Agricultural colleges and small spraying contractors keep asking us for a crop sprayer for terraces, orchards and wet fields that a tractor can't reach. I'd like a six-rotor spraying drone for our catalogue, about 150 a year. It has to carry 10 litres, so 10 kg of liquid, and spray 2.4 L/min at 3 bar over a strip at least 3 m wide. Our customers already own 22.2 V, 16 Ah packs (90 x 70 x 230 mm, 1.95 kg each), so it must run on those, at 44.4 V. I want 0.17 hours, about ten minutes, in the air per charge, averaging no more than 3,200 W while the tank empties.

It travels in the back of a pickup. Ready to fly it may be 2.3 m across the blade tips. Packed, it has to fit a space 1 m square and 750 mm high, and one person has to get it there and back without tools. Keep it under 22 kg with packs in and the tank empty. Refilling and changing packs happen at the field edge, also without tools. It lives outdoors in rain, dust, sun and crop chemicals.

Unit cost should stay under €4,500 with packs, so be careful with tooling money. We have mills, lathes, routers, a laser, a press brake, printers and an assembly room. Our suppliers do castings, forgings, extrusions, every sort of plastic and rubber moulding, composites, circuit boards, heat treatment and coatings. Tell me where you had to compromise.

## Design

**Ten minutes on two packs**

I start with mass, because everything hangs on it. Machines of this class come to about 16.7 kg with packs. My own tally of pieces is higher, about 18.9 kg, so I size on that: 28.9 kg with a full tank, or 28.9 x 9.81 / 6 = 47 N per rotor.

Rotor size comes next. Six discs of radius r on a circle of radius R need R of at least 2r, and 2(R + r) may not pass 2.3 m. The largest rotor is then about 383 mm on a 767 mm circle. It would save 11% of the ideal power, but the longer arms also need taller legs when packed, and that would use up both size limits. A 280 mm rotor leaves wide gaps, but needs 21% more power than one of 340 mm. I take 340 mm on 700 mm, which is 2,080 mm over the tips.

A 340 mm disc has 0.363 m² of area, so 47 N costs 345 W ideally. Six make 2,070 W; at about half efficiency overall, a full hover takes 4,000 W. With the tank empty, power falls by (18.9 / 28.9)^1.5 to 2,100 W. The mean is about 3,050 W, plus some 80 W for pump and electronics. At the permitted 3,200 W, 0.17 h takes 544 Wh out of the 710 Wh in two packs. With a 280 mm rotor the mean would be near 3,800 W, a miss.

Each motor gets 667 W in a full hover. At 85% efficiency and about 3,570 rpm that is 1.5 N m at the shaft, against a rating of 1.8. Its peak rating is 3.5 N m. At 5,000 rpm thrust should be near 93 N, about twice the hover. The 6215 outrunner turns 150 rpm per volt, or 6,660 rpm unloaded at 44.4 V, so it reaches that speed without a gearbox. It runs on two 6900 bearings and a 10 mm shaft; a circlip under the lower bearing takes the lift.

**Two triangles instead of a hub plate**

Neighbouring discs now clear by only 700 - 680 = 20 mm in plan. I don't want that gap in one plane, so alternate rotors should differ in height.

The usual hub is a plate sandwich with six radial tubes. At full thrust each arm brings 93 x 0.417 = 39 N m to its root. Clamps 80 mm apart would turn that into nearly 490 N pulling square to a thin sheet. Two triangles of tube, one laid on the other and turned by 60 degrees, take it better: each corner passes its arm's moment into two tubes that run right across the frame. The lower tubes lie at 525 mm and the upper ones at 563 mm, so neighbouring rotors are 38 mm apart in height. The middle stays open for the electronics.

Frame and arms share one bought carbon tube, 30 x 27 mm. At the mouth of an arm's socket the moment is 93 x 366 = 34,000 N mm, and the tube's section modulus is 912 mm³, so the stress is 37 MPa. With the tubes carrying the arms, the plates can be routed phenolic laminate. It is cheap, needs no mould, and insulates round the power board.

**Arms that shut under lift**

The arms have to fold. A sideways fold puts the pin upright, and the hovering moment of 20 N m then works across a 36 mm fitting as some 550 N, with any play showing at the rotor. I fold downward instead, on a pin 26 mm below the arm's centre line. Lift then presses the joint shut at the top, so a slipped latch can't drop an arm while its rotor lifts. The faces then meet 44 mm above the pin, so at full thrust the 6 mm pin carries 93 x 426 / 44 = 900 N. In double shear that is 900 / 56 = 16 MPa.

On the ground an over-centre lever and link hold the arm up. The link is set half a turn longer than snug, to press the seam with about 500 N. A spring leaf snaps over a peg, so the lever can't lift by itself. To fold, I press the leaf aside and raise the tail.

This fold sets the height of the machine. The lamp end of an arm reaches 469 mm below its pin, and the lower pins lie at 499 mm, which leaves 30 mm over flat ground. The folded machine is about 820 mm across the rotor hubs and 670 mm high at the antenna.

**Ten litres between four legs**

The tank hangs under the hub, on clamps on four splayed carbon legs. Packs in front or behind would put 3.9 kg well off centre, so they lie in a well in the tank's top, open to the rear. They slide out backward while the filler at the nose stays free. Its cap comes off in three turns. The well's drain gully also parts the liquid's surface against sloshing.

The price is balance: a full load sits 74 mm ahead of centre. That is 7.3 N m, or about 3 N more on each front rotor and 3 N less on each rear one. The front motors then hover at 1.5 x 50 / 47 = 1.6 N m, still under 1.8.

Spray leaves from rods under the two side arms and the two rear arms, so the machine flies away from its own mist. The outer nozzles stand 1,400 mm apart, with 110 degree fans. A bought diaphragm pump gives 5 L/min against the 2.4 L/min needed. Each rod folds in under its arm on a friction hinge before the arm goes down.

**What 150 a year pays for**

The cost aim rules out injection moulds for the large pieces. The HDPE tank is rotation-moulded. Its necks and mounting bosses are turned from HDPE and spin-welded on, so the tank mould needs no threads. The canopy is two vacuum-formed ASA skins, which asks for leaning walls and no undercuts. Fittings are milled: 7075 for hinges and propeller plates, 6061 elsewhere. A die for 900 hinge pieces a year wouldn't repay itself. Blades are the exception. They must repeat closely and I need 900 of each hand, so two injection moulds for PA6-GF30 are justified.

**Wires, hoses and the order of work**

A full hover draws 90 A, within the 110 A of the battery plugs. At full thrust the torque rises to 1.5 x 93 / 47 = 3.0 N m, so six motors draw 6 x 3.0 x 524 / 0.85 = 11 kW, about 250 A for seconds. One 175 A fuse lies between the packs, and each arm has a 60 A fuse on the power board. Each arm's wires run inside the tubes to an 80 A controller, with three loose turns to feed the fold. The controller lies in a finned tray under its motor, where air enters between the fins and rises to the coils. Hoses run outside, tied under the arms.

The legs' mounting blocks and the splash wall go onto the bottom plate first; then come the lower triangle, board, deck and upper triangle. Legs follow, then the tank with its pump already on, then arms, latches, rods, safety switch and canopy. Propellers, packs and filler cap go on last. For service, the canopy lifts off with six screws, and a tray drops from its pod with the controller in it.

**Against the brief**

- Load: as drawn, the tank takes 10.2 L to the lip, only 2% to spare. A slightly thicker wall would use that up, so the body must grow a little before its mould is ordered, and the volume is to be tested on the first tanks. The lift, by estimate about twice the full weight, is to be tested.
- Spray: four 0.6 L/min tips give 2.4 L/min at 3 bar, within the pump's rating; to be tested at the tips.
- Strip of 3 m: to be tested, since the rotors' wash shapes it.
- 44.4 V from the customers' packs: met, two in series, once their leads carry QS8 plugs. Whether they can give 90 A in a hover and 250 A for seconds isn't shown; I need their current rating from you.
- 0.17 h and 3,200 W: about 3,130 W by estimate; to be tested in flight. With 2% to spare on an assumed efficiency, the blade's own has to be worked out before its moulds are ordered.
- Width ready to fly: met, 2,080 mm of 2,300.
- Packed size: met, about 820 mm across of 1,000 and 670 mm high of 750. The 30 mm under the lower arms needs fairly flat ground.
- Mass under 22 kg: 16.7 kg by class, 18.9 kg by tally; to be weighed.
- No tools for folding, filling or packs: met, with levers, friction hinges, a screw cap, straps and plugs. The hand forces are to be tested.
- One person: not shown. Without packs it weighs 18.9 - 3.9 = 15.0 kg, but the model has no handle yet; grips must be settled, then packing and loading tried alone.
- Weather and chemicals: plastics, stainless screws, anodising and seals are chosen for it; to be tested. EPDM seals swell in oil-based products, which need FKM instead.
- Cost: not costed, so €4,500 with packs is still open; every piece must be priced before release. Bought tube, routed sheet, formed skins and the rotation-moulded tank serve it.

My compromises are these. A short in one arm could set its wires alight before the 175 A fuse opens, so each arm has its own 60 A fuse on the power board, the rating of its plug; the peak is 250 / 6 = 42 A, and more as the packs sag. These fuses are soldered, so after a short the board is changed, and whether they break a dead short from two full packs has to be tested. A blown fuse stops a rotor and the opposite one must then idle for balance, so landing on four, at 28.9 x 9.81 / 4 = 71 N each and with little hold on the heading, has to be tested. It takes 1.5 x 71 / 47 = 2.3 N m, above the motors' rated 1.8, so their heating and the controller's way of steering must be worked out first. The motors stop by radio command, and pulling a battery plug is the only hard isolation. Filler and packs lie inside the ring of rotors, where a stray start could cut someone's hands, so a safety switch under a front motor, its lever almost 90 mm below the blades, locks all six motors while anyone works there. The lever has to be pulled before it tips, so a knock can't unlock it. The flight controller is set to read the switch only while the motors stand still, so it can't stop them in flight, and to take a broken lead for a lock. The discs pass within 20 mm in plan and rely on their two levels.

design.py (build123d, millimetres) builds the pieces and their assembly, and ends with product, the parts list, where each made piece names the folder of its shop programs. Its other words: bodies: what moves as one, the first standing still; joins: how the copies of a body hold; joints: a tree, each at 0 in the pose drawn; stops: copies that meet at the end of a range; loops: pins that close a linkage; cables: drawn only; order: each copy with the way it comes from, and how far; show: about six seconds of the product at work; limbs: a latch, tab or flap that bends as part of its piece; carries: the load of its use; yearly: how many are made in a year; spec: the ratings, loads, sizes and flows of such a product; drives: what moves each axis; tools: tool points with their payload; balances: it walks, flies, swims or balances. Part 1 of 4:

FILE: design.py
"""Six-rotor crop sprayer, 10 litre class, on a two-storey frame of crossed tube triangles."""

import functools
import math

from build123d import *


# Frame. The nose points to -y; arms 1, 3, 5 lie in the lower storey, 2, 4, 6 in the upper one.
ARMS = range(6)
MOTOR_CIRCLE = 700  # centre to rotor shaft
LOWER_Z = 525  # centre line of the lower tubes
PLATE_T = 3
CLAMP_H = 35
UPPER_Z = LOWER_Z + CLAMP_H + PLATE_T
BOTTOM_Z = LOWER_Z - CLAMP_H / 2 - PLATE_T  # underside of the bottom plate
DECK_Z = LOWER_Z + CLAMP_H / 2  # underside of the deck
DECK_TOP = DECK_Z + PLATE_T
SIDE_R = 136  # centre to each side of a triangle
CORNER_R = 2 * SIDE_R
CROSSING = SIDE_R * math.tan(math.radians(30))  # middle of a side to where the storeys cross
TUBE_D, TUBE_WALL = 30, 1.5
SEAT_PLAY = 0.05
SEAT_D = TUBE_D + SEAT_PLAY
WIRE_SLOT = (44, 14)
LEAD_IN = 0.5
CLEAR = {3: 3.4, 4: 4.5, 5: 5.5, 8: 9}  # ISO 273 medium
PITCH = {3: 0.5, 4: 0.7, 5: 0.8, 6: 1, 8: 1.25, 10: 1.5}
CORE = {3: 2.5, 4: 3.3, 5: 4.2, 6: 5, 8: 6.8, 10: 8.5}  # tap drills

# Tube clamps and plates
CLAMP_T, CLAMP_BOLT, CLAMP_END = 12, 21, 5
UPPER_CLAMP_AT, UPPER_PINCH, UPPER_FOOT = 44, -21, -32  # one bolt closes the slit, the other goes through solid metal
SLIT = 3
DECK_LONG, DECK_SHORT, DECK_CORNER = 169, 175, 8  # centre to the long and the hooded edges
DECK_OPENING, DECK_NOTCH = 80, (110, 28)
BOTTOM_R, BOTTOM_EAR = 124, 58
BAY_LONG, BAY_SHORT, BAY_CORNER, BAY_T, BAY_GAP, BAY_OPENING = 123, 119, 60, 1.5, 0.4, (36, 14)  # a splash wall round the board; sealant beds it and fills its seam
WEEP_AT = (0, 100)
LEAD_HOLE, LEAD_HOLE_AT = 20, (66, -76)
CANOPY_SCREW_R, CANOPY_SCREW_AT = 168, (-16, 16)

# Folding hinge; x runs outward from the seam.
SEAM = 283
FORK_X = CORNER_R - SEAM  # where the yoke's three bores meet
FITTING_D, PASSAGE_D = 36, 24
BRANCH_L, BRANCH_SEAT = 70, 28
SLEEVE_L, SLEEVE_SEAT = 51, 6
WEB_T, WEB_AT = 20, 49
PIVOT = (-9, -26)
PIVOT_D, BUSH_D, BUSH_L = 6, 8, 6
CHEEK_W, CHEEK_R, ROOF_Z, ROOF_L = 28, 8, -17.5, 32
TONGUE_W, TONGUE_R, TONGUE_ROOT, SIDE_PLAY = 12, 7, 22, 0.15
FOLD, HEEL_DROP, HEEL_L = 85, 12, 6
EAR_L, EAR_W, EAR_OUT, PINCH_OUT, SLIT_L = 10, 14, 8, 3.8, 16  # pinch ears, measured from the outside of their ring
WINDOW_AT, WINDOW_W, WINDOW_Z = 15, 5, 12
LOCK_AT = 21  # the screws that lock a tube in its socket
LEVER_PIN, KNEE_PIN, SLEEVE_PIN = (-7, 22), (57, 22), (17, 23.5)  # the link lies 1.5 past centre
PIN_D, PIN_RUN, EYE_R, PIN_HEAD_D, PIN_HEAD_H, PIN_FLOAT, PIN_END = 3, 3.03, 3.5, 5, 1, 0.1, 2
E_CLIP_D, E_CLIP_T, E_CLIP_GROOVE, E_CLIP_SLOT = 6, 0.6, 2.3, 0.65  # DIN 6799, 2.3
LEVER_Z, LEVER_T, LEVER_TAIL, LEVER_HEAD_R, LEVER_W = 27, 4, 75, 11, 16
POST_W, LINK_W, LINK_H, FORK_W, FORK_FLOOR = 8, 5, 6, 12, 19
LINK_L = math.dist(KNEE_PIN, SLEEVE_PIN)
# The link is set half a turn (0.25) longer than snug. Shut, it bows the lever and presses the seam with 500 N or more; 20 N lifts the tail.
LINK_BODY, LINK_THREAD, LINK_EYE_W, LINK_EYE_L = 29, 11, 4, 20
# Safety catch: a leaf under the lever snaps over the end of the link pin; 7 N on its tab frees it.
CATCH_T, CATCH_BEND, CATCH_FOOT, CATCH_TOP, CATCH_HOLE, CATCH_OPEN = 0.8, 3.2, 20, 26.9, 3.2, 4.5
CATCH_SCREW, CATCH_TAIL, CATCH_TAB_X, CATCH_TAB_L = (48, KNEE_PIN[1]), 66, 2, 19
CATCH_LIP_W, CATCH_LIP_L, CATCH_LIP_ANGLE, PEG_END = 8, 2, 40, 8.7
CATCH_ROOT = CATCH_SCREW[0] - EYE_R

# Motor pod; x runs outward from the rotor shaft.
POD_X = MOTOR_CIRCLE - SEAM
POD_R, POD_TOP, POD_WALL, POD_ROOF = 39, 13, 2, 3.5
NECK_END, NECK_SEAT, NECK_W, NECK_FLAT, NECK_RAMP = -100, -52, 37, 16, (-50, -41)
POD_EAR_W, POD_EAR_L, POD_EAR_T, TRAY_EAR_T, CLAMP_GAP = 50, 21, 5, 9, 0.5
NECK_SCREWS = [(x, y) for x in (-94.5, -84.5) for y in (-21.5, 21.5)]
POD_SCREWS = [(x, y) for x in (-20, 20) for y in (-27, 27)]
POD_BOSS_R, POD_SCREW_SEAT, POD_LOCK_X, CHANNEL_W = 5, -14, -70, 22
HOOD_R, HOOD_HALF, LAMP_H = 47, 32, 14
TRAY_H, TRAY_FLOOR, FIN_H, FIN_PITCH, FIN_GAP, ROD_PAD_R = 17.5, 3, 4, 5, 3, 12
ESC_SIZE = (50, 38, 11)
PHASE_HOLE, PHASE_AT = 9, -25
AIR_HOLE, AIR_AT, AIR_ANGLES = 9, 30, (0, 90, 270)  # cooling air comes in between the fins, and rain runs out

# Motor: a 6215 outrunner on two 6900 bearings
BELL_D, BELL_RIM, BELL_FLOOR, BELL_TOP, BELL_HUB_D, BELL_HUB_TOP = 73, 14, 40, 44, 34, 46
VENT_D, VENT_R, VENTS = 13, 25.5, 6
BASE_D, BASE_TOP, BASE_PILOT_D, BASE_PILOT_H, BASE_SHOULDER_D, BASE_TUBE_D, BASE_BORE = 66, 18.5, 26, 2, 30, 27, 19.5
BASE_SCREW_R = 17.5  # four M4 on a circle of 35
BASE_BOSS_R, BASE_RIM_TOP = 20.3, 16  # the air spreads in the 3 between this rim and the coils
BEARING_D, BEARING_W, BEARING_RING, BEARING_Z, BEARING_BOND = 22, 6, 13.8, (14, 33), 0.02  # the outer rings lie in retaining compound
STATOR_D, STATOR_H, STATOR_Z, SLOTS, COIL_END = 62, 15, 21.5, 24, 2.5
MAGNET_OD, MAGNET_ID, MAGNET_H, POLES, GLUE_LINE = 70, 63, 16, 28, 0.06
MAGNET_Z = STATOR_Z - 0.5
SHAFT_D, SHAFT_END, SHAFT_HEAD_D, SHAFT_TOP, PRESS = 10, 11.5, 14, 52, 0.03
SHAFT_K5 = 0.006  # the bearings' seats lie so far over size
CLIP_GROOVE, CLIP_SLOT, CLIP_T = 9.6, 1.1, 1  # DIN 471, 10 x 1
CAP_TOP, CAP_RIM, CAP_FLAT_R, VANE_W, VANE_DEPTH, VANE_R, VANES = 50, 48.8, 20, 6, 1.5, 22, 12

# Propeller
PROP_R, PIVOT_R = 340, 29
BLADE_AT = (168, 77, 176, 12, 64, 124)
HUB_W, HUB_LOWER_T, HUB_UPPER_T, HUB_WAIST = 20, 8, 4, 2
HUB_SCREWS = [(x, y) for x in (-10.5, 10.5) for y in (-5.5, 5.5)]
BLOCK_L, BLOCK_CORNER, BLOCK_EYE = 30, 2, 8
ROOT_R, ROOT_T, ROOT_L, ROOT_HOLE, WASHER_T, WASHER_D = 10.5, 6, 19, 8.2, 0.8, 16
WAVE_D, WAVE_BORE, WAVE_T, WAVES, WAVE_GAP = 14, 8.2, 0.15, 3, 0.7  # a wave spring washer, 1.1 high when free, sets the blade's drag
SPACER_D, SPACER_L, SPACER_HOLE = 8, 14, 8.1  # the pivot screw is tight on this sleeve, which hands the blade's pull to both plates
HEAD_WASHER = (12, 4.3, 1)  # ISO 7093 M4
HUB_GAP = ROOT_T + 2 * WASHER_T + WAVE_GAP
SPACER_SINK = SPACER_L - HUB_GAP - HUB_UPPER_T
BLOCK_Z = CAP_TOP + HUB_LOWER_T
HUB_TOP = BLOCK_Z + HUB_GAP + HUB_UPPER_T
BLADE_Z = BLOCK_Z + WASHER_T + ROOT_T / 2
BLADE_EDGE, TIP_R = 0.9, 8
# distance from the pivot, leading edge, trailing edge, blade angle, thickness
BLADE_ROWS = [(8, 8.5, -8.5, 0, 4.6), (20, 9.5, -12, 5, 4.8), (33, 12, -25, 13, 4.8), (48, 14.5, -34, 17, 4.6), (70, 16, -37, 18, 4.5), (110, 16.5, -34, 15, 4.2),
              (155, 16, -29, 12, 3.8), (205, 14.5, -23, 9.5, 3.2), (260, 12, -16, 7.5, 2.6), (PROP_R - PIVOT_R + 2, 8, -10, 6, 2)]
BLADE_FOLD = 114

# Canopy: two vacuum-formed skins
SKIN = 2
SHELL_BASE, SHELL_RIM, SHELL_TOP, SHELL_CORNER, SHELL_OPENING = 161, 152, 590, 22, 136
ARCH_R, ARCH_END, ARCH_DRAFT, ARCH_GAP = 24, 173, 5, 17
HOOD_EDGE, HOOD_BLEND, RIM_EDGE = 4, 3, 3
LID_GLUE = 0.15
LID_ROWS = [(SHELL_TOP + LID_GLUE, 149.5), (594, 147.5), (600, 134), (602, 126)]  # height, centre to edge
ARROW_R, ARROW_TOP, ARROW_CREST = 117, 620, [(0, -28), (38, 24), (-38, 24)]

# Antenna
MAST_AT, FOOT_D, FOOT_W, FOOT_TOP, MAST_D, MAST_TOP, MAST_STUD = -146, 38, 22, 33, 20, 654, 11
MAST_SIDE = 3
MAST_PLUG_D, MAST_PLUG_L, MAST_WAIST_D, MAST_WAIST_L = 12, 12, 10, 4.15  # the mast turns to aim the compass; a set screw in its waist locks it
MAST_LOCK_Z = FOOT_TOP - MAST_PLUG_L / 2
ANTENNA_D, ANTENNA_H = 70, 16

# Landing gear; a leg's z runs up its axis from the bottom plate.
LEG_D, LEG_WALL, SPLAY = 25, 1.5, 18
SKID_D, SKID_WALL, SKID_L, FOAM_D, FOAM_L = 20, 1.5, 520, 40, 150
SKID_Z = FOAM_D / 2
SKID_X = SIDE_R + (BOTTOM_Z - SKID_Z) * math.tan(math.radians(SPLAY))
LEG_L = (BOTTOM_Z - SKID_Z) / math.cos(math.radians(SPLAY))
WEDGE_D, WEDGE_L, WEDGE_THREAD, SPIGOT_D, SPIGOT_H = 51, 23, 16.5, 18, 2
SOCKET_D, SOCKET_L, SOCKET_FLOOR = 31, 29, 6
LEG_LOCK_AT = 12  # tank and packs hang on the legs, so a screw on the inboard side locks each in its socket
TEE_RING_D, TEE_H, TEE_SEAT = 28, 46, 15
TANK_CLAMP_AT, TANK_CLAMP_H, TAB_W, TAB_T, TAB_SCREW = 215, 18, 16, 6, -45

# Tank: filled to the lip it takes 10.2 litres, for the rated 10; its shoulders stay full of air
TANK_WALL, TANK_R, TANK_TOP, TANK_BOTTOM, BELT_X, BELT_Z = 3, 10, 368, 178, 179, 275
TANK_FRONT, TANK_BACK = -204, 150
LIQUID_AT = [0, -74, 272]  # the middle of a full load
SHELF_Z, SUMP_BACK, SUMP_RAMP = 246, -62, 48  # behind the sump the underside steps up over the pump
NOSE_W, NOSE_FRONT, NOSE_Z = 62, -313, 310
FILLER_AT, FILLER_TILT = (0, -251, 345), 20
WELL_W, WELL_FRONT, WELL_Z, WELL_R = 192, -140, 332, 8  # open to the rear
CHANNEL_WIDE, CHANNEL_Z = 60, 312  # drains the well to both flanks
GULLY_W, GULLY_FRONT, GULLY_Z = 84, -116, 280  # drains the well to the rear, and parts the liquid against sloshing
NICHE_W, NICHE_BACK, NICHE_R, DENT_EDGE = 32, -60, 6, 6
BOSS_D, BOSS_H, BOSS_HOLE, INSERT_D, INSERT_L = 18, 11, 9.5, 6, 8  # spin-welded on the unpierced wall, each with a heat-set insert
FILLER_FLANGE, FILLER_THREAD, FILLER_BORE, FILLER_H, FILLER_PITCH, FLANGE_T, NECK_PILOT = 104, 96, 84, 22, 4, 4, 3
FILLER_CAP_D, FILLER_CAP_T, SEAL_T, SEAL_FREE = 108, 3, 2, 2.4
OUTLET_Y, OUTLET_FLANGE, OUTLET_THREAD, OUTLET_BORE, OUTLET_H, OUTLET_PITCH = -100, 50, 40, 28, 22, 2
OUTLET_CAP_D, OUTLET_CAP_T = 48, 9
STRAINER_RIM, STRAINER_RIM_T = 31, 1.5
G14, G14_PITCH = 13.16, 1.337  # ISO 228 G1/4
BATTERY_TRAY, TRAY_T, TRAY_SCREWS = (184, 264), 2, [(x, y) for x in (-70, 70) for y in (-124, 124)]
PACK_SIZE, PACK_X = (90, 230, 70), 47
STRAP_W, STRAP_T, STRAP_AT = 20, 1.5, (-35, 70)
PUMP_PLATE, PUMP_AXIS, PUMP_D = (100, 72), 28, 48
PUMP_PLATE_SCREWS = [(x, y) for x in (-40, 40) for y in (-22, 22)]
PUMP_FEET = [(x, y) for x in (-22, 22) for y in (-15, 15)]
PUMP_PORT_Y, PUMP_PORT_X = -38, 55
SUCTION_X, SUCTION_Y, SUCTION_Z, SUCTION_SLOPE, FLOWMETER_AT, FLOWMETER_L = 92, 32, 144, 23, 76, 64
RISER_L = (SHELF_Z - BOSS_H - PLATE_T - PUMP_AXIS - SUCTION_Z) / math.cos(math.radians(SUCTION_SLOPE))
PUMP_Y = SUCTION_Y - RISER_L * math.sin(math.radians(SUCTION_SLOPE)) - PUMP_PORT_Y

# Nozzle rods; z runs up from the arm's centre line.
SPRAY_ARMS = range(4)
# Each rod folds in under its arm on a friction hinge, so that the arm swings down clear of skid and ground.
ROD_PIVOT_Z, ROD_PIVOT_HOLE, ROD_FOLD, KNUCKLE_R, KNUCKLE_PLAY, LAP_TOP = -44, 5.1, 78, 10, 0.1, 8
BRACKET_T, BRACKET_W, BRACKET_CHEEK, BRACKET_SCREWS, LAP_T = 6, 15.5, 5, [(-5.5, -5), (5.5, -5)], 6
FRICTION_WASHER, DISC_SPRING, DISC_FITTED = (15, 5.3, 1), (10, 5.2, 0.5), 0.56  # DIN 2093 A 10, 0.75 high when free: 325 N, 0.6 N m of drag
MOUNT_D, MOUNT_END, MOUNT_PORT_Z, MOUNT_FLAT = 22, -84, -65, 9
ROD_D, ROD_BORE, ROD_END, ROD_THREAD, ROD_THREAD_L = 18, 10, -196, 14, 9  # M14 x 1
ROD_NOSE_D, ROD_NOSE_L = 12.4, 2  # presses on a flat seal
NOZZLE_H, VALVE_Z, NOZZLE_CAP_D, NOZZLE_CAP_H, NOZZLE_RIBS = 54, -28, 30, 25, 12
SWIVEL_D, SWIVEL_H, SWIVEL_GAP, SWIVEL_NECK, SWIVEL_FLANGE = 21, 17, 0.5, 10, 2  # the fan is aimed across the track, then the union nut is drawn tight
HOSE_D, DROP_HOSE_D, SUCTION_D, HOSE_WALL = 8, 6, 12, 1.5
BARB_D, PORT_SQUEEZE = 9.6, 0.2
TIE_W, TIE_T, TIE_HEAD = 3.6, 1.2, (4.6, 6.4, 6.2)
HOSE_TIE_AT, UNION_AT, UNION_ASIDE, UNION_DROP = 140, -88, 20, -42
HOSE_TURN = (20, 0, 0, 0)  # how far round its arm each hose lies
FRONT_ELBOW_TURN = 19  # its mouth dips, so that the outlet hose hangs in one wide arc
OUTLET_BULGE, FEED_BULGE = 1.3, 1.2  # how fully these hoses round their bends

BOARD_R, BOARD_T, BOARD_LIFT, BOARD_CORNER = 62, 1.6, 8, 8
BOARD_Z = BOTTOM_Z + PLATE_T + BOARD_LIFT
BOARD_POSTS = [(x, y) for x in (-22, 22) for y in (-22, 22)]
ARM_SOCKET_R = 46
AUX_SOCKETS = [(-44, 25), (44, -25)]  # power module, pump
INLET_PADS, INLET_DRILL = [(-9, -55), (9, -55)], 4.4
SOCKET_PINS, SOCKET_PITCH, SOCKET_DRILL = 46.6, 7.2, 2.7  # XT60PW
AUX_TURN, AUX_PITCH, AUX_DRILL = 60, 5, 1.8  # XT30
TOWER_H, FC_PLATE, FC_PLATE_T, PAD_T = 25, (60, 78), 2, 3
FC_SIZE, PMU_SIZE, RECEIVER_SIZE, MODULE_R = (36, 72, 18), (34, 54, 14), (26, 46, 13), 108
INLET_AT, INLET_CUT, INLET_SCREW, INLET_POLE = [(-16, -97), (16, -97)], (16.5, 31.5), 19.5, 7
FUSE_BASE, FUSE_COVER, FUSE_SCREW = (26, 68, 6), (24, 50, 22), 30
ARM_FUSE, ARM_FUSE_R = (11, 10, 6), 39.8  # between the standoffs and the arm sockets
SWITCH_ARM = 5  # a front arm of the upper storey; it has no nozzle rod
SWITCH_BODY, SWITCH_BUSH, SWITCH_LEVER, SWITCH_NUT = (28, 18, 20), (12, 10), (5, 14), (15, 3)
SWITCH_AT, SWITCH_CHEEK, SWITCH_BRACKET = (10, -40), 3, (23, 24, 29)
PHASE_SOCKET_X, PHASE_LOOP_R, FC_PORT_PITCH = -21, 24, 13
LEAD_D, BRAID_D, SIGNAL_D, LEG_TIES_AT = 5, 7, 2.5, (-105, -160)
SLACK_R, SLACK_PITCH, SLACK_FROM = 8, 85, 55  # three loose turns of wire in each arm pay out the 37 that folding takes

UP = (Align.CENTER, Align.CENTER, Align.MIN)
DOWN = (Align.CENTER, Align.CENTER, Align.MAX)


def polar(radius, angle):
    return radius * math.cos(math.radians(angle)), radius * math.sin(math.radians(angle))


def facing(point, way):
    """A place at a point, with its z along a direction."""
    return Location(Plane(origin=point, z_dir=way))


def rod(place, diameter, length, mode=Mode.ADD):
    """A cylinder that rises from a place."""
    with Locations(place):
        Cylinder(diameter / 2, length, align=UP, mode=mode)


def hole(place, diameter, depth, lead=0):
    """A hole that sinks from a place, with a 45 degree lead-in."""
    with Locations(place):
        Cylinder(diameter / 2, depth, align=DOWN, mode=Mode.SUBTRACT)
        if lead:
            Cone(diameter / 2, diameter / 2 + lead, lead, align=DOWN, mode=Mode.SUBTRACT)


def tapped(place, size, depth):
    """A blind metric thread, drilled two pitches deeper."""
    hole(place, size, depth)
    hole(place, CORE[size], depth + 2 * PITCH[size])


def slab(place, length, width, height, radius=0, mode=Mode.ADD):
    """A block with rounded upright edges that rises from a place."""
    with BuildSketch() as plan:
        RectangleRounded(length, width, radius) if radius else Rectangle(length, width)
    extrude(plan.sketch.moved(place), height, mode=mode)


def turned(points, mode=Mode.ADD):
    """Revolves a half section of (radius, z) about z."""
    with BuildSketch(Plane.XZ) as section:
        Polygon(*points, align=None)
    revolve(section.sketch, Axis.Z, mode=mode)


def run_out(pitch):
    """The width of the relief at the end of a thread."""
    return min(max(2, 2 * pitch), 6)


def stud(size, pitch, root, tip):
    """The outline of an outside thread, from the relief at its shoulder to its chamfered tip."""
    way, r, relief, gap = math.copysign(1, tip - root), size / 2, size / 2 - 0.75 * pitch, run_out(pitch)
    lead = min(0.7 * pitch, 2)
    return [(relief, root), (relief, root + way * gap), (r, root + way * gap), (r, tip - way * lead), (r - lead, tip)]


def hexagon(long, short, radius, z=0):
    """A hexagon with edges at long toward 0, 120, 240 degrees, and at short between them."""
    half = (short - long / 2) / math.cos(math.radians(30))
    with BuildSketch(Plane.XY.offset(z)) as outline:
        Polygon(*[Vector(long, y).rotate(Axis.Z, a) for a in (0, 120, 240) for y in (-half, half)], align=None)
        fillet(outline.vertices(), radius)
    return outline.sketch


def eared_ring(diameter):
    """The section of a pinch collar, its ears toward +x."""
    with BuildSketch() as section:
        Circle(diameter / 2)
        Rectangle(diameter / 2 + EAR_OUT, EAR_W, align=(Align.MIN, Align.CENTER))
        fillet([v for v in section.vertices() if abs(abs(v.Y) - EAR_W / 2) < 0.01 and v.X < diameter / 2], 3.2)
        fillet(section.vertices().group_by(Axis.X)[-1], 1.5)
    return section.sketch


def pinch_screw(diameter, along=EAR_L / 2):
    """Where the pinch screw's head lies, seen from a collar's mouth."""
    return facing((diameter / 2 + PINCH_OUT, EAR_W / 2, -along), (0, 1, 0))


def pinch(mouth, diameter, slit=SLIT_L, along=EAR_L / 2):
    """Slits a collar and drills its ears for an M3 screw."""
    with Locations(mouth):
        Box(diameter / 2 + EAR_OUT + 1, SLIT, slit, align=(Align.MIN, Align.CENTER, Align.MAX), mode=Mode.SUBTRACT)
    hole(mouth * pinch_screw(diameter, along), CLEAR[3], EAR_W / 2)
    hole(mouth * pinch_screw(diameter, along), 3, EAR_W)


# ---------------------------------------------------------------- places

def level(k):
    return UPPER_Z if k % 2 else LOWER_Z


HINGE = [Rot(0, 0, 60 * k) * Pos(SEAM, 0, level(k)) for k in range(6)]
POD = [place * Pos(POD_X, 0, 0) for place in HINGE]
ROTOR = [POD[k] * Rot(0, 0, BLADE_AT[k] - 60 * k) for k in range(6)]
BLADE = [[place * Rot(0, 0, a) * Pos(PIVOT_R, 0, BLADE_Z) for a in (0, 180)] for place in ROTOR]
SIDE = [Rot(0, 0, 60 * k + 60) * Pos(SIDE_R, 0, level(k)) for k in range(6)]  # side k runs from corner k, at its -y, to corner k + 2
LOWER_CLAMPS = [SIDE[k] * Pos(0, y, 0) for k in (0, 2, 4) for y in (-CROSSING, CROSSING)]
UPPER_CLAMPS = [SIDE[k] * Pos(0, y, 0) for k in (1, 3, 5) for y in (-UPPER_CLAMP_AT, UPPER_CLAMP_AT)]
NODE = [Rot(0, 0, a) * Pos(SIDE_R, y, BOTTOM_Z) for a in (0, 180) for y in (-CROSSING, CROSSING)]
LEG = [place * Rot(0, -SPLAY, 0) for place in NODE]
FILLER = Pos(*FILLER_AT) * Rot(FILLER_TILT, 0, 0)
OUTLET = Pos(0, OUTLET_Y, TANK_BOTTOM) * Rot(180, 0, 0)
MAST = SIDE[MAST_SIDE] * Pos(0, MAST_AT, 0)


def flat(place):
    return place.position.X, place.position.Y


CLAMP_BOLTS = [flat(place * Pos(x, 0, 0)) for place in LOWER_CLAMPS for x in (-CLAMP_BOLT, CLAMP_BOLT)]
UPPER_PINCH_BOLTS, UPPER_FOOT_BOLTS = ([flat(place * Pos(x, 0, 0)) for place in UPPER_CLAMPS] for x in (UPPER_PINCH, UPPER_FOOT))
WEDGE_HOLES = [polar(CLAMP_BOLT, 60 * i) for i in range(6)]
WEDGE_SCREWS = [flat(node * Pos(*WEDGE_HOLES[i])) for node, first in zip(NODE, (0, 0, 1, 1)) for i in (first, first + 3)]
FREE_BOLTS = [p for p in CLAMP_BOLTS if abs(p[0]) < SIDE_R / 2]  # at the two crossings without a leg
CANOPY_SCREWS = [flat(Rot(0, 0, a) * Pos(CANOPY_SCREW_R, y)) for a in (60, 180, 300) for y in CANOPY_SCREW_AT]
INLET_SCREWS = [(x, y + d) for x, y in INLET_AT for d in (-INLET_SCREW, INLET_SCREW)]
FUSE = Rot(0, 0, 300) * Pos(MODULE_R, 0, DECK_TOP)
FUSE_SCREWS = [flat(FUSE * Pos(0, y)) for y in (-FUSE_SCREW, FUSE_SCREW)]
DECK_NUTS = UPPER_PINCH_BOLTS + UPPER_FOOT_BOLTS + FUSE_SCREWS
NUT_HOLE = {3: 4.2, 4: 6.4}  # for broaching standoffs


# ---------------------------------------------------------------- hub

def make_deck():
    with BuildPart() as deck:
        extrude(hexagon(DECK_LONG, DECK_SHORT, DECK_CORNER), PLATE_T)
        with BuildSketch() as opening:
            add(hexagon(DECK_OPENING, DECK_OPENING, 12))
            with PolarLocations(DECK_NOTCH[0] / 2, 3):
                RectangleRounded(*DECK_NOTCH, 8)  # for the upper arms' wires
        extrude(amount=PLATE_T, mode=Mode.SUBTRACT)
        for points, diameter in ((CLAMP_BOLTS, CLEAR[4]), (DECK_NUTS, NUT_HOLE[4]), (CANOPY_SCREWS, NUT_HOLE[3])):
            with Locations(*points):
                Hole(diameter / 2)
    return deck.part


def make_bottom_plate():
    with BuildPart() as plate:
        with BuildSketch() as outline:
            RegularPolygon(BOTTOM_R, 6, major_radius=False, rotation=30)
            with Locations(*[flat(place) for place in LOWER_CLAMPS]):
                RectangleRounded(BOTTOM_EAR, BOTTOM_EAR, 14)
            corners = [v for v in outline.vertices() if any(abs(Vector(v).dot(Vector(*polar(1, 60 * i))) - BOTTOM_R) < 0.01 for i in range(6))]
            fillet(corners, 4)
            with Locations(*INLET_AT):
                RectangleRounded(*INLET_CUT, 2, mode=Mode.SUBTRACT)
        extrude(amount=PLATE_T)
        for points, diameter in ((CLAMP_BOLTS + WEDGE_SCREWS, CLEAR[4]), ([*BOARD_POSTS, *INLET_SCREWS, WEEP_AT], CLEAR[3]), ([LEAD_HOLE_AT], LEAD_HOLE)):
            with Locations(*points):
                Hole(diameter / 2)
    return plate.part


def make_bay_wall():
    with BuildPart() as wall:
        extrude(hexagon(BAY_LONG, BAY_SHORT, BAY_CORNER), CLAMP_H - BAY_GAP)
        extrude(hexagon(BAY_LONG - BAY_T, BAY_SHORT - BAY_T, BAY_CORNER - BAY_T), CLAMP_H, mode=Mode.SUBTRACT)
        for a in (60, 180, 300):  # each opening lies close behind the wire slot of a lower tube
            with BuildSketch(Plane.YZ.rotated((0, 0, a))):
                with Locations((0, CLAMP_H / 2)):
                    SlotOverall(*BAY_OPENING)
            extrude(amount=BAY_LONG, mode=Mode.SUBTRACT)
        with Locations((BAY_LONG, 0, 0)):
            Box(4 * BAY_T, BAY_GAP, CLAMP_H, align=UP, mode=Mode.SUBTRACT)
    return wall.part


def tube_clamp(upper):
    """A slit clamp, its bore along y. The upper one is round outside, to pass under the canopy's wall."""
    bolts = (UPPER_PINCH, UPPER_FOOT) if upper else (-CLAMP_BOLT, CLAMP_BOLT)
    inner = min(bolts) - CLAMP_END
    with BuildPart() as clamp:
        with BuildSketch(Plane.XZ) as section:
            Rectangle(-inner, CLAMP_H, align=(Align.MAX, Align.CENTER))
            if upper:
                Circle(CLAMP_H / 2)
                Rectangle(CLAMP_H / 2 - 3, CLAMP_H / 2, align=(Align.MIN, Align.MAX))
            else:
                Rectangle(-inner, CLAMP_H, align=(Align.MIN, Align.CENTER))
            fillet([v for v in section.vertices() if abs(abs(v.X) + inner) < 0.01], 1.5)
            if upper:  # the jaw ends short of the foot bolt
                with Locations((UPPER_PINCH - CLAMP_END, 0)):
                    Rectangle(CLAMP_H, CLAMP_H, align=(Align.MAX, Align.MIN), mode=Mode.SUBTRACT)
            Circle(SEAT_D / 2, mode=Mode.SUBTRACT)
            Rectangle(-inner + 1, SLIT, align=(Align.MAX, Align.CENTER), mode=Mode.SUBTRACT)
        extrude(amount=CLAMP_T / 2, both=True)
        for way in (1, -1):
            hole(facing((0, way * CLAMP_T / 2, 0), (0, way, 0)), SEAT_D, 1, LEAD_IN)
        with Locations(*[(x, 0) for x in bolts]):
            Hole(CLEAR[4] / 2)
    return clamp.part


def make_lower_clamp():
    return tube_clamp(False)


def make_upper_clamp():
    return tube_clamp(True)


SIDE_HALF = CORNER_R * math.cos(math.radians(30))


def make_frame_tube():
    half = SIDE_HALF - BRANCH_SEAT
    with BuildPart() as tube:
        with BuildSketch(Plane.XZ):
            Circle(TUBE_D / 2)
            Circle(TUBE_D / 2 - TUBE_WALL, mode=Mode.SUBTRACT)
        extrude(amount=half, both=True)
        with BuildSketch(Plane.YZ):
            SlotOverall(*WIRE_SLOT)
        extrude(amount=-TUBE_D, mode=Mode.SUBTRACT)
        for way in (1, -1):
            hole(facing((TUBE_D, way * (SIDE_HALF - BRANCH_L + LOCK_AT), 0), (1, 0, 0)), CLEAR[3], TUBE_D)
    return tube.part


def make_arm_tube():
    with BuildPart() as tube:
        with BuildSketch(Plane.YZ.offset(SLEEVE_SEAT)):
            Circle(TUBE_D / 2)
            Circle(TUBE_D / 2 - TUBE_WALL, mode=Mode.SUBTRACT)
        extrude(amount=POD_X + NECK_SEAT - SLEEVE_SEAT)
        hole(facing((SLEEVE_L - LOCK_AT, TUBE_D, 0), (0, 1, 0)), CLEAR[3], 2 * TUBE_D)
        hole(Pos(POD_X + POD_LOCK_X, 0, TUBE_D), CLEAR[3], TUBE_D)
    return tube.part


# ---------------------------------------------------------------- folding hinge

def mouth(origin, angle, length):
    """The open end of a tube socket: z points out of it and x down."""
    return Location(Plane(origin=Vector(origin) + Vector(*polar(length, angle)), x_dir=(0, 0, -1), z_dir=(*polar(1, angle), 0)))


BRANCH_ANGLES = (150, 210)
BRANCH_MOUTHS = [mouth((FORK_X, 0, 0), a, BRANCH_L) for a in BRANCH_ANGLES]
SLEEVE_MOUTH = mouth((0, 0, 0), 0, SLEEVE_L)
SEAM_FACE, STEM_BORE, BRANCH_BORE = facing((0, 0, 0), (1, 0, 0)), 4 - FORK_X, (PASSAGE_D - 2, BRANCH_L - 1)


def lock_screw(way):
    """Where a lock screw's head lies, seen from a socket's mouth."""
    return facing((0, way * FITTING_D / 2, -LOCK_AT), (0, way, 0))


def across(point, y):
    """A place on a pin's axis, at y, facing away from the middle."""
    return facing((point[0], y, point[1]), (0, math.copysign(1, y), 0))


def socket_ears(place):
    with Locations(place * Pos(FITTING_D / 4 + EAR_OUT / 2, 0, 0)):
        Box(FITTING_D / 2 + EAR_OUT, EAR_W, EAR_L, align=DOWN)


def tube_socket(place, depth, locks):
    """The bore, window, slit and lock screws of a socket on the yoke or sleeve."""
    hole(place, SEAT_D, depth, LEAD_IN)
    with Locations(place * Pos(-WINDOW_Z, 0, -WINDOW_AT)):
        Box(FITTING_D, FITTING_D, WINDOW_W, align=(Align.MAX, Align.CENTER, Align.CENTER), mode=Mode.SUBTRACT)
    pinch(place, FITTING_D)
    for way in locks:
        hole(place * lock_screw(way), 3, 5)


def eye_post(centre, radius, foot, width, mode=Mode.ADD):
    """An upright lug with a round end about a pin."""
    with BuildSketch(Plane.XZ) as side:
        with Locations(centre):
            Circle(radius)
        with Locations((centre[0], (centre[1] + foot) / 2)):
            Rectangle(2 * radius, abs(centre[1] - foot))
    extrude(side.sketch, width / 2, both=True, mode=mode)


def mitred(angle, length, first, last):
    """One leg of the Y, cut off at the mitres to its neighbours."""
    with BuildPart() as leg:
        rod(Pos(FORK_X, 0, 0) * Rot(0, 0, angle) * Pos(-FITTING_D, 0, 0) * Rot(0, 90, 0), FITTING_D, length + FITTING_D)
        for mitre, way in ((first, 90), (last, -90)):
            split(bisect_by=Plane(origin=(FORK_X, 0, 0), z_dir=(*polar(1, mitre + way), 0)))
    return leg.part


def yoke_body():
    with BuildPart() as yoke:
        add([mitred(0, -FORK_X, -75, 75), mitred(150, BRANCH_L, 75, 180), mitred(210, BRANCH_L, 180, 285)])
        with BuildSketch():  # web in the crotch
            Polygon((FORK_X, 0), *[Vector(FORK_X, 0) + Vector(*polar(WEB_AT, a)) for a in BRANCH_ANGLES], align=None)
        extrude(amount=WEB_T / 2, both=True)
        eye_post(PIVOT, CHEEK_R, -6, CHEEK_W)
        slab(Pos(PIVOT[0], 0, ROOF_Z), ROOF_L, TONGUE_W + 2 * SIDE_PLAY, -20, 3.2, Mode.SUBTRACT)  # its roof is the land for the sleeve's heel
        eye_post(LEVER_PIN, EYE_R, 12, POST_W)
        for place in BRANCH_MOUTHS:
            socket_ears(place)
    return yoke.part


def make_hinge_yoke():
    with BuildPart() as yoke:
        add(yoke_body())
        hole(SEAM_FACE, PASSAGE_D, STEM_BORE, 1)
        for place, way in zip(BRANCH_MOUTHS, (-1, 1)):
            tube_socket(place, BRANCH_L - BRANCH_SEAT, [way])
            hole(place, *BRANCH_BORE)
        hole(across(PIVOT, CHEEK_W / 2), PIVOT_D + 0.02, CHEEK_W)
        hole(across(LEVER_PIN, POST_W / 2), PIN_RUN, POST_W)
    return yoke.part


def latch_triangle(fold):
    """With the arm folded so far: the angle between lever and link, and the link's heading on the sleeve."""
    post = Vector(PIVOT) + (Vector(LEVER_PIN) - Vector(PIVOT)).rotate(Axis.Z, fold) - Vector(SLEEVE_PIN)
    lever, span = math.dist(LEVER_PIN, KNEE_PIN), post.length
    knee = math.acos((lever**2 + LINK_L**2 - span**2) / (2 * lever * LINK_L))
    return math.degrees(knee), math.atan2(post.Y, post.X) % math.tau - math.acos((span**2 + LINK_L**2 - lever**2) / (2 * span * LINK_L))


REST_X, REST_L, REST_PLAY = 9, 4, 0.1  # the link comes down to this rest as the heel stops the folded arm
REST_Z = SLEEVE_PIN[1] + (REST_X - SLEEVE_PIN[0]) * math.tan(latch_triangle(FOLD)[1]) + LINK_H / 2 / math.cos(latch_triangle(FOLD)[1]) - REST_PLAY
HEEL = (ROOF_Z - PIVOT[1] + HEEL_DROP * math.cos(math.radians(FOLD))) / math.sin(math.radians(FOLD))  # lies flat on the yoke's roof when folded


def sleeve_body():
    x, z = PIVOT
    with BuildPart() as sleeve:
        rod(Rot(0, 90, 0), FITTING_D, SLEEVE_L)
        with BuildSketch(Plane.XZ):  # tongue, with the heel that stops the fold
            with Locations(PIVOT):
                Circle(TONGUE_R)
            Polygon((x - HEEL, z - HEEL_DROP), (x - HEEL + HEEL_L, z - HEEL_DROP), (TONGUE_ROOT, -FITTING_D / 2 - 2), (TONGUE_ROOT, -14), (0, -14), (0, z + TONGUE_R), (x, z + TONGUE_R), Vector(PIVOT) + Vector(*polar(ROOF_Z - z - 0.05, 90 + FOLD)), align=None)
        extrude(amount=TONGUE_W / 2, both=True)
        eye_post(SLEEVE_PIN, EYE_R, 12, FORK_W)
        with Locations((REST_X - REST_L / 2, 0, REST_Z)):
            Box(REST_L, LINK_W + 1, 6, align=DOWN)
        socket_ears(SLEEVE_MOUTH)
    return sleeve.part


def make_hinge_sleeve():
    with BuildPart() as sleeve:
        add(sleeve_body())
        with Locations((SLEEVE_PIN[0], 0, FORK_FLOOR)):
            Box(2 * EYE_R + 2, LINK_W + 2 * SIDE_PLAY, 20, align=UP, mode=Mode.SUBTRACT)
        tube_socket(SLEEVE_MOUTH, SLEEVE_L - SLEEVE_SEAT, (-1, 1))
        hole(facing((0, 0, 0), (-1, 0, 0)), PASSAGE_D, SLEEVE_SEAT + 1, 1)
        hole(across(PIVOT, TONGUE_W / 2), BUSH_D, TONGUE_W)
        hole(across(SLEEVE_PIN, FORK_W / 2), PIN_RUN, FORK_W)
    return sleeve.part


def make_latch_lever():
    with BuildPart() as lever:
        with BuildSketch(Plane.XY.offset(LEVER_Z)) as plan:
            with Locations((LEVER_PIN[0] + 7, 0)):
                SlotCenterToCenter(14, 2 * LEVER_HEAD_R)
            Rectangle(LEVER_TAIL, LEVER_W, align=(Align.MIN, Align.CENTER))
            fillet(plan.vertices().group_by(Axis.X)[-1], 5)
            fillet([v for v in plan.vertices() if 7 < v.X < 20 and abs(abs(v.Y) - LEVER_W / 2) < 0.01], 8)
        extrude(amount=LEVER_T)
        eye_post(LEVER_PIN, EYE_R, LEVER_Z, LEVER_W)
        eye_post(KNEE_PIN, EYE_R, LEVER_Z, LEVER_W)
        with BuildSketch(Plane.XZ):  # one ear is longer, to carry the catch
            with Locations(CATCH_SCREW):
                Circle(EYE_R)
                Rectangle(KNEE_PIN[0] - CATCH_SCREW[0], 2 * EYE_R, align=(Align.MIN, Align.CENTER))
                Rectangle(2 * EYE_R, LEVER_Z - CATCH_SCREW[1], align=(Align.CENTER, Align.MIN))
                Rectangle(KNEE_PIN[0] - CATCH_SCREW[0], LEVER_Z - CATCH_SCREW[1], align=(Align.MIN, Align.MIN))
        extrude(amount=-LEVER_W / 2)
        with Locations((CATCH_ROOT, LEVER_W / 2 - CATCH_T, LEVER_Z)):
            Box(LEVER_TAIL, CATCH_T, 20, align=(Align.MIN, Align.MIN, Align.MAX), mode=Mode.SUBTRACT)
        for pin, gap in ((LEVER_PIN, POST_W), (KNEE_PIN, LINK_W)):
            with Locations((pin[0], 0, LEVER_Z)):
                Box(8 * EYE_R, gap + 2 * SIDE_PLAY, 20, align=DOWN, mode=Mode.SUBTRACT)
            hole(across(pin, LEVER_W / 2), PIN_RUN, LEVER_W)
        hole(across(CATCH_SCREW, LEVER_W / 2), 3, LEVER_W / 2)
    return lever.part


LINK_MOUTH = facing((LINK_BODY, 0, 0), (1, 0, 0))


def make_latch_link():
    with BuildPart() as link:
        with BuildSketch():
            Circle(LINK_H / 2)
            Rectangle(LINK_BODY, LINK_H, align=(Align.MIN, Align.CENTER))
            Circle(PIN_RUN / 2, mode=Mode.SUBTRACT)
        extrude(amount=LINK_W / 2, both=True)
        tapped(LINK_MOUTH, 3, LINK_THREAD)
    return link.part


def bent_lip(plane, angle, length, width):
    """A lip of the catch. It leaves the plane's origin along x and bends toward y; the strip lies on the -y side."""
    outer = CATCH_BEND + CATCH_T
    with BuildSketch(plane) as side:
        with Locations((0, CATCH_BEND)):
            Circle(outer)
            Circle(CATCH_BEND, mode=Mode.SUBTRACT)
            Polygon((0, 0), *[polar(2 * outer, a - 90) for a in (0, angle / 2, angle)], align=None, mode=Mode.INTERSECT)
        with Locations(Pos(0, CATCH_BEND) * Rot(0, 0, angle) * Pos(0, -outer)):
            Rectangle(length, CATCH_T, align=(Align.MIN, Align.MIN))
    extrude(side.sketch, width / 2, both=True)


CATCH_FACE, CATCH_TAB_BEND, CATCH_HEEL = LEVER_W / 2, CATCH_TAB_X + CATCH_BEND + CATCH_T, KNEE_PIN[1] - EYE_R
CATCH_HOLES = (SLEEVE_PIN, CATCH_SCREW, KNEE_PIN)
CATCH_OUTLINE = [(CATCH_TAB_BEND, CATCH_FOOT), (CATCH_ROOT - 6, CATCH_FOOT), (CATCH_ROOT, CATCH_HEEL), (KNEE_PIN[0] + EYE_R, CATCH_HEEL), (CATCH_TAIL, KNEE_PIN[1] + 2), (CATCH_TAIL, CATCH_TOP), (CATCH_TAB_BEND, CATCH_TOP)]


def make_latch_catch():
    with BuildPart() as catch:
        with BuildSketch(Plane.XZ.offset(-CATCH_FACE)):
            Polygon(*CATCH_OUTLINE, align=None)
            with Locations(*CATCH_HOLES):
                Circle(CATCH_HOLE / 2, mode=Mode.SUBTRACT)
        extrude(amount=CATCH_T)
        bent_lip(Plane(origin=(CATCH_TAB_BEND, CATCH_FACE - CATCH_T, (CATCH_FOOT + CATCH_TOP) / 2), x_dir=(-1, 0, 0), z_dir=(0, 0, 1)), 90, CATCH_TAB_L, CATCH_TOP - CATCH_FOOT)  # thumb tab
        bent_lip(Plane(origin=(SLEEVE_PIN[0], CATCH_FACE, CATCH_FOOT), x_dir=(0, 0, -1), z_dir=(1, 0, 0)), CATCH_LIP_ANGLE, CATCH_LIP_L, CATCH_LIP_W)  # lead-in
    return catch.part


def clipped_shank(grip, r=PIN_D / 2):
    """The outline of a latch pin from its tip, past the groove for its clip, to its head."""
    tip, near, far = -grip - PIN_END, -grip - PIN_FLOAT, -grip - PIN_FLOAT - E_CLIP_SLOT
    return [(0, tip), (r - 0.3, tip), (r, tip + 0.3), (r, far), (E_CLIP_GROOVE / 2, far), (E_CLIP_GROOVE / 2, near), (r, near), (r, 0), (PIN_HEAD_D / 2, 0)]


LINK_PIN_D = PIN_D - 0.01


def link_pin_section(stock=0):
    """The peg on its head takes the catch. stock: what the lathe leaves for grinding."""
    r, top = PIN_D / 2 - 0.05, PEG_END - FORK_W / 2
    return [*clipped_shank(FORK_W, LINK_PIN_D / 2 + stock), (PIN_HEAD_D / 2, PIN_HEAD_H), (r, PIN_HEAD_H), (r, top - 0.3), (r - 0.3, top), (0, top)]


def make_link_pin():
    with BuildPart() as pin:
        turned(link_pin_section())
    return pin.part


HINGE_PIN_D, HINGE_PIN_L, HINGE_PIN_THREAD = PIVOT_D - 0.01, CHEEK_W - 0.2, 6  # solid where it leaves the cheeks


def hinge_pin_section(stock=0):
    """stock: what the lathe leaves for grinding."""
    r, h, c = HINGE_PIN_D / 2 + stock, HINGE_PIN_L / 2, 0.3 + stock
    return [(0, -h), (r - c, -h), (r, c - h), (r, h - c), (r - c, h), (0, h)]


def make_hinge_pin():
    with BuildPart() as pin:
        turned(hinge_pin_section())
        for way in (1, -1):
            tapped(facing((0, 0, way * HINGE_PIN_L / 2), (0, 0, way)), 4, HINGE_PIN_THREAD)
    return pin.part


# ---------------------------------------------------------------- motor pod

NECK_MOUTH = facing((NECK_END, 0, 0), (-1, 0, 0))


def pod_plan(ears=False, hood=False):
    """The outline of pod and tray: the disc under the motor and the neck round the tube."""
    with BuildSketch() as plan:
        Circle(POD_R)
        Rectangle(-NECK_END, NECK_W, align=(Align.MAX, Align.CENTER))
        if ears:
            with Locations((NECK_END + POD_EAR_L / 2, 0)):
                RectangleRounded(POD_EAR_L, POD_EAR_W, 3)
        if hood:
            add(hood_plan(HOOD_R, HOOD_HALF))
        fillet([v for v in plan.vertices() if abs(abs(v.Y) - NECK_W / 2) < 0.01 and NECK_END + 1 < v.X < 0], 3.2)
        if hood:
            fillet([v for v in plan.vertices() if v.X > 0 and abs(v.Y) > 1 and abs(Vector(v).length - POD_R) < 0.01], 3.2)
    return plan.sketch


def hood_plan(radius, half):
    with BuildSketch() as plan:
        Circle(radius)
        Polygon((0, 0), polar(2 * radius, -half), polar(2 * radius, half), align=None, mode=Mode.INTERSECT)
        fillet(plan.vertices().group_by(Axis.X)[-1], 3)
    return plan.sketch


def pod_room():
    """The room for the speed controller, and the way for its wires."""
    with BuildSketch() as plan:
        Circle(POD_R - POD_WALL)
        with Locations(*POD_SCREWS):
            Circle(POD_BOSS_R, mode=Mode.SUBTRACT)
        fillet([v for v in plan.vertices() if abs(v.Y) > 1], 3.2)
        with Locations((NECK_SEAT - 8, 0)):
            Rectangle(-NECK_SEAT, CHANNEL_W, align=(Align.MIN, Align.CENTER))
    return plan.sketch


def pod_body():
    half, side = NECK_W / 2, NECK_FLAT / 2
    with BuildPart() as pod:
        extrude(pod_plan(hood=True), half)
        with BuildSketch(Plane.XZ):  # the motor's seat, and the ramp down to it
            Polygon((NECK_RAMP[0], half), (NECK_RAMP[1], POD_TOP), (2 * HOOD_R, POD_TOP), (2 * HOOD_R, half), align=None)
        extrude(amount=2 * POD_R, both=True, mode=Mode.SUBTRACT)
        with BuildSketch(Plane.YZ.offset(NECK_END)):  # the neck's bevels
            for way in (1, -1):
                Polygon((way * (half + 1), side - 1), (way * (side - 1), half + 1), (way * (half + 1), half + 1), align=None)
        extrude(amount=NECK_RAMP[1] - NECK_END + 1, mode=Mode.SUBTRACT)
        extrude(pod_plan(ears=True), POD_EAR_T)
        extrude(pod_room(), POD_TOP - POD_ROOF, mode=Mode.SUBTRACT)
        with Locations((NECK_SEAT, 0, CLAMP_GAP)):
            Box(-NECK_END, 2 * POD_EAR_W, 2, align=(Align.MAX, Align.CENTER, Align.MAX), mode=Mode.SUBTRACT)  # the screws close this gap on the tube
    return pod.part


def make_motor_pod():
    top = Pos(0, 0, POD_TOP)
    with BuildPart() as pod:
        add(pod_body())
        hole(NECK_MOUTH, SEAT_D, NECK_SEAT - NECK_END)
        hole(top, BASE_PILOT_D + SEAT_PLAY, POD_TOP, LEAD_IN)
        for p in BASE_OPENINGS:
            hole(top * Pos(*p), PHASE_HOLE, POD_TOP)
        for p in BASE_SCREWS:
            hole(top * Pos(*p), CLEAR[4], POD_TOP)
        for p in NECK_SCREWS:
            hole(Pos(*p, POD_EAR_T), CLEAR[3], POD_EAR_T)
        for p in POD_SCREWS:
            tapped(facing((*p, 0), (0, 0, -1)), 3, 8)
        hole(Pos(POD_LOCK_X, 0, NECK_W / 2), 3, 5)
    return pod.part


FINS = [FIN_PITCH * i for i in range(-19, 8)]


def fin_gaps():
    """Each gap between the fins as (x, from y, to y); those in the middle stop short of the rod's pad."""
    reach, pad = POD_R + FIN_GAP, ROD_PAD_R + FIN_GAP / 2
    return [(x, a, b) for x in FINS for a, b in ([(-reach, reach)] if abs(x) > pad else [(way * reach, way * math.sqrt(pad**2 - x**2)) for way in (-1, 1)])]


def tray_body():
    with BuildPart() as tray:
        extrude(pod_plan(ears=True), -TRAY_EAR_T)
        extrude(pod_plan(), -TRAY_H - FIN_H)
        extrude(pod_room(), POD_ROOF - POD_TOP, mode=Mode.SUBTRACT)
        with BuildSketch():
            add(pod_room())
            Circle(POD_R - POD_WALL, mode=Mode.INTERSECT)
        extrude(amount=TRAY_FLOOR - TRAY_H, mode=Mode.SUBTRACT)
        with Locations((POD_R, 0, 0)):
            Box(4 * POD_WALL, 7, 5, align=DOWN, mode=Mode.SUBTRACT)  # for the lamp's lead
    return tray.part

def make_pod_tray():
    with BuildPart() as tray:
        add(tray_body())
        with BuildSketch(Plane.XY.offset(-TRAY_H)):
            for x, a, b in fin_gaps():
                with Locations((x, (a + b) / 2)):
                    SlotCenterToCenter(abs(b - a), FIN_GAP, rotation=90)
        extrude(amount=-FIN_H, mode=Mode.SUBTRACT)
        hole(NECK_MOUTH, SEAT_D, NECK_SEAT - NECK_END)
        for p in NECK_SCREWS:
            hole(Pos(*p), 3, TRAY_EAR_T)
        for p in POD_SCREWS:
            hole(Pos(*p), CLEAR[3], TRAY_H)
            hole(Pos(*p, POD_SCREW_SEAT), 6, TRAY_H)
        for p in BRACKET_SCREWS:
            hole(Pos(*p), 3, TRAY_H + FIN_H)
        for a in AIR_ANGLES:
            hole(Pos(*polar(AIR_AT, a)), AIR_HOLE, TRAY_H + FIN_H)
    return tray.part


# ---------------------------------------------------------------- motor

BASE_SCREWS = [polar(BASE_SCREW_R, 45 + 90 * i) for i in range(4)]
BASE_OPENINGS = [polar(PHASE_AT, 90 * i) for i in range(4)]  # through pod and base: one takes the phase wires, the others let air in


def motor_base_section():
    low, high, c = POD_TOP - BASE_PILOT_H, BEARING_Z[1] + BEARING_W, 0.4
    pilot, tube, seat, bore = BASE_PILOT_D / 2, BASE_TUBE_D / 2, (BEARING_D + BEARING_BOND) / 2, BASE_BORE / 2
    return [(seat + c, low), (pilot - c, low), (pilot, low + c), (pilot, POD_TOP), (BASE_D / 2, POD_TOP), (BASE_D / 2, BASE_RIM_TOP), (BASE_BOSS_R, BASE_RIM_TOP),
            (BASE_BOSS_R, BASE_TOP), (BASE_SHOULDER_D / 2, BASE_TOP), (BASE_SHOULDER_D / 2, STATOR_Z),
            (tube, STATOR_Z), (tube, high - c), (tube - c, high), (seat + c, high), (seat, high - c), (seat, BEARING_Z[1]), (bore, BEARING_Z[1]), (bore, BEARING_Z[0] + BEARING_W),
            (seat, BEARING_Z[0] + BEARING_W), (seat, low + c)]


def make_motor_base():
    with BuildPart() as base:
        turned(motor_base_section())
        for p in BASE_SCREWS:
            hole(Pos(*p, BASE_TOP), 4, BASE_TOP - POD_TOP)
        for p in BASE_OPENINGS:
            hole(Pos(*p, BASE_RIM_TOP), PHASE_HOLE, BASE_RIM_TOP - POD_TOP)
    return base.part


def motor_bell_section():
    r, seat, shaft, c = BELL_D / 2, (MAGNET_OD + GLUE_LINE) / 2, SHAFT_D / 2, 0.4
    step = MAGNET_Z + MAGNET_H
    return [(seat + c, BELL_RIM), (r - c, BELL_RIM), (r, BELL_RIM + c), (r, BELL_TOP - 1), (r - 1, BELL_TOP), (BELL_HUB_D / 2, BELL_TOP), (BELL_HUB_D / 2, BELL_HUB_TOP), (shaft + c, BELL_HUB_TOP),
            (shaft, BELL_HUB_TOP - c), (shaft, BELL_FLOOR), (seat - 1, BELL_FLOOR), (seat - 1, step), (seat, step), (seat, BELL_RIM + c)]


def make_motor_bell():
    with BuildPart() as bell:
        turned(motor_bell_section())
        for p in HUB_SCREWS:
            hole(Pos(*p, BELL_HUB_TOP), 3, BELL_HUB_TOP - BELL_FLOOR)
        for i in range(VENTS):
            hole(Pos(*polar(VENT_R, 360 / VENTS * i), BELL_TOP), VENT_D, BELL_TOP - BELL_FLOOR)
    return bell.part


def motor_cap_section():
    bore = (SHAFT_HEAD_D + SEAT_PLAY) / 2
    return [(bore, BELL_HUB_TOP), (BELL_D / 2, BELL_HUB_TOP), (BELL_D / 2, CAP_RIM - 0.5), (BELL_D / 2 - 0.5, CAP_RIM), (CAP_FLAT_R, CAP_TOP), (bore, CAP_TOP)]


def make_motor_cap():
    with BuildPart() as cap:
        turned(motor_cap_section())
        with BuildSketch(Plane.XY.offset(BELL_HUB_TOP)):  # fan channels
            with PolarLocations(VANE_R + 10, VANES):
                SlotCenterToCenter(20, VANE_W)
        extrude(amount=VANE_DEPTH, mode=Mode.SUBTRACT)
        for p in HUB_SCREWS:
            hole(Pos(*p, CAP_TOP), CLEAR[3], CAP_TOP - BELL_HUB_TOP)
    return cap.part


def motor_shaft_section(stock=0):
    """stock: what the lathe leaves on the seats for grinding."""
    r, tight, head, c, root = (SHAFT_D + SHAFT_K5) / 2 + stock, (SHAFT_D + PRESS) / 2 + stock, SHAFT_HEAD_D / 2, 0.3 + stock, 0.35 - stock
    slot = [(r, BEARING_Z[0] - CLIP_SLOT), (CLIP_GROOVE / 2, BEARING_Z[0] - CLIP_SLOT), (CLIP_GROOVE / 2, BEARING_Z[0]), (r, BEARING_Z[0])]
    return [(0, SHAFT_END), (r - c, SHAFT_END), (r, SHAFT_END + c), *slot, (r, BELL_FLOOR), (tight, BELL_FLOOR + 0.3), (tight, BELL_HUB_TOP - root), (tight + root, BELL_HUB_TOP),
            (head, BELL_HUB_TOP), (head, SHAFT_TOP - LEAD_IN), (head - LEAD_IN, SHAFT_TOP), (0, SHAFT_TOP)]


def make_motor_shaft():
    with BuildPart() as shaft:
        turned(motor_shaft_section())
    return shaft.part


# ---------------------------------------------------------------- propeller

def hub_plate(thickness, pivot_hole):
    with BuildPart() as plate:
        with BuildSketch():
            SlotCenterToCenter(2 * PIVOT_R, HUB_W)
            with Locations(*[(x * (PIVOT_R + BLOCK_L / 2) / 2 - x, y * (HUB_W / 2 + 8 - HUB_WAIST)) for x in (-1, 1) for y in (-1, 1)]):
                Circle(8, mode=Mode.SUBTRACT)
            with Locations(*HUB_SCREWS):
                Circle(CLEAR[3] / 2, mode=Mode.SUBTRACT)
            with GridLocations(2 * PIVOT_R, 0, 2, 1):
                Circle(pivot_hole / 2, mode=Mode.SUBTRACT)
        extrude(amount=thickness)
    return plate.part


def make_lower_hub_plate():
    with BuildPart() as plate:
        add(hub_plate(HUB_LOWER_T, 4))
        hole(facing((0, 0, 0), (0, 0, -1)), SHAFT_HEAD_D + SEAT_PLAY, HUB_LOWER_T, LEAD_IN)
        for x in (-PIVOT_R, PIVOT_R):
            hole(Pos(x, 0, HUB_LOWER_T), SPACER_HOLE, SPACER_SINK)
    return plate.part


def make_upper_hub_plate():
    return hub_plate(HUB_UPPER_T, SPACER_HOLE)


def make_hub_block():
    with BuildPart() as block:
        with BuildSketch():
            RectangleRounded(BLOCK_L, HUB_W, BLOCK_CORNER)
            with Locations(*HUB_SCREWS):
                Circle(CLEAR[3] / 2, mode=Mode.SUBTRACT)
        extrude(amount=HUB_GAP)
        with BuildSketch(Plane.XZ):
            with Locations((0, HUB_GAP / 2)):
                SlotOverall(BLOCK_EYE + 2, 4.2)
        extrude(amount=HUB_W, both=True, mode=Mode.SUBTRACT)
    return block.part


def blade_section(x, lead, trail, angle, thickness):
    """The aerofoil of an anticlockwise blade at x: nearly flat below, fullest at 30% of its chord."""
    slope, swell = math.tan(math.radians(angle)), thickness - BLADE_EDGE
    below = 0.15 + 0.35 * math.exp(-(((x - BLADE_ROWS[0][0]) / 25) ** 2))  # symmetric at the root
    shape = [(0, 0), (0.06, 0.5), (0.16, 0.86), (0.32, 1), (0.55, 0.82), (0.78, 0.44), (1, 0)]
    top, bottom = ([Vector(x, y := lead + (trail - lead) * u, y * slope + way * (BLADE_EDGE / 2 + share * swell * h)) for u, h in shape] for way, share in ((1, 1 - below), (-1, below)))
    steps = [u**0.7 for u, _ in shape]
    return Face(Wire([Edge.make_spline(top, parameters=steps), Edge.make_line(top[-1], bottom[-1]), Edge.make_spline(bottom, parameters=steps), Edge.make_line(bottom[0], top[0])]))


def blade_rows(count=25):
    """Rows at even steps, on smooth curves through BLADE_ROWS."""
    rates = [[(v - u) / (b[0] - a[0]) for u, v in zip(a, b)] for a, b in zip(BLADE_ROWS, BLADE_ROWS[1:])]
    slopes = [rates[0], *([2 * p * q / (p + q) if p * q > 0 else 0 for p, q in zip(a, b)] for a, b in zip(rates, rates[1:])), rates[-1]]
    rows = []
    for i in range(count):
        x = BLADE_ROWS[0][0] + (BLADE_ROWS[-1][0] - BLADE_ROWS[0][0]) * i / (count - 1)
        k = max(n for n, row in enumerate(BLADE_ROWS[:-1]) if row[0] <= x)
        h = BLADE_ROWS[k + 1][0] - BLADE_ROWS[k][0]
        t = (x - BLADE_ROWS[k][0]) / h
        rows.append([(1 + 2 * t) * (1 - t) ** 2 * a + t * (1 - t) ** 2 * h * p + t * t * (3 - 2 * t) * b + t * t * (t - 1) * h * q for a, b, p, q in zip(*BLADE_ROWS[k : k + 2], *slopes[k : k + 2])])
    return rows


@functools.cache
def make_ccw_blade():
    tip, (_, lead, trail, _, _) = PROP_R - PIVOT_R, BLADE_ROWS[-1]
    with BuildPart() as blade:
        loft([blade_section(*row) for row in blade_rows()])
        with BuildSketch():  # rounds the tip
            with Locations((tip - TIP_R, 0)):
                Rectangle(3 * TIP_R, 60, align=(Align.MIN, Align.CENTER))
            with Locations((tip - 2 * TIP_R, (lead + trail) / 2)):
                RectangleRounded(4 * TIP_R, lead - trail + 3, TIP_R + 1, mode=Mode.SUBTRACT)
        extrude(amount=10, both=True, mode=Mode.SUBTRACT)
        with BuildSketch():
            with Locations(((ROOT_L - ROOT_R) / 2, 0)):
                SlotOverall(ROOT_L + ROOT_R, 2 * ROOT_R)
        extrude(amount=ROOT_T / 2, both=True, taper=1)
        Hole(ROOT_HOLE / 2)
    return blade.part


def make_cw_blade():
    with BuildPart() as blade:
        add(make_ccw_blade())
        mirror(about=Plane.XZ, mode=Mode.REPLACE)
    return blade.part
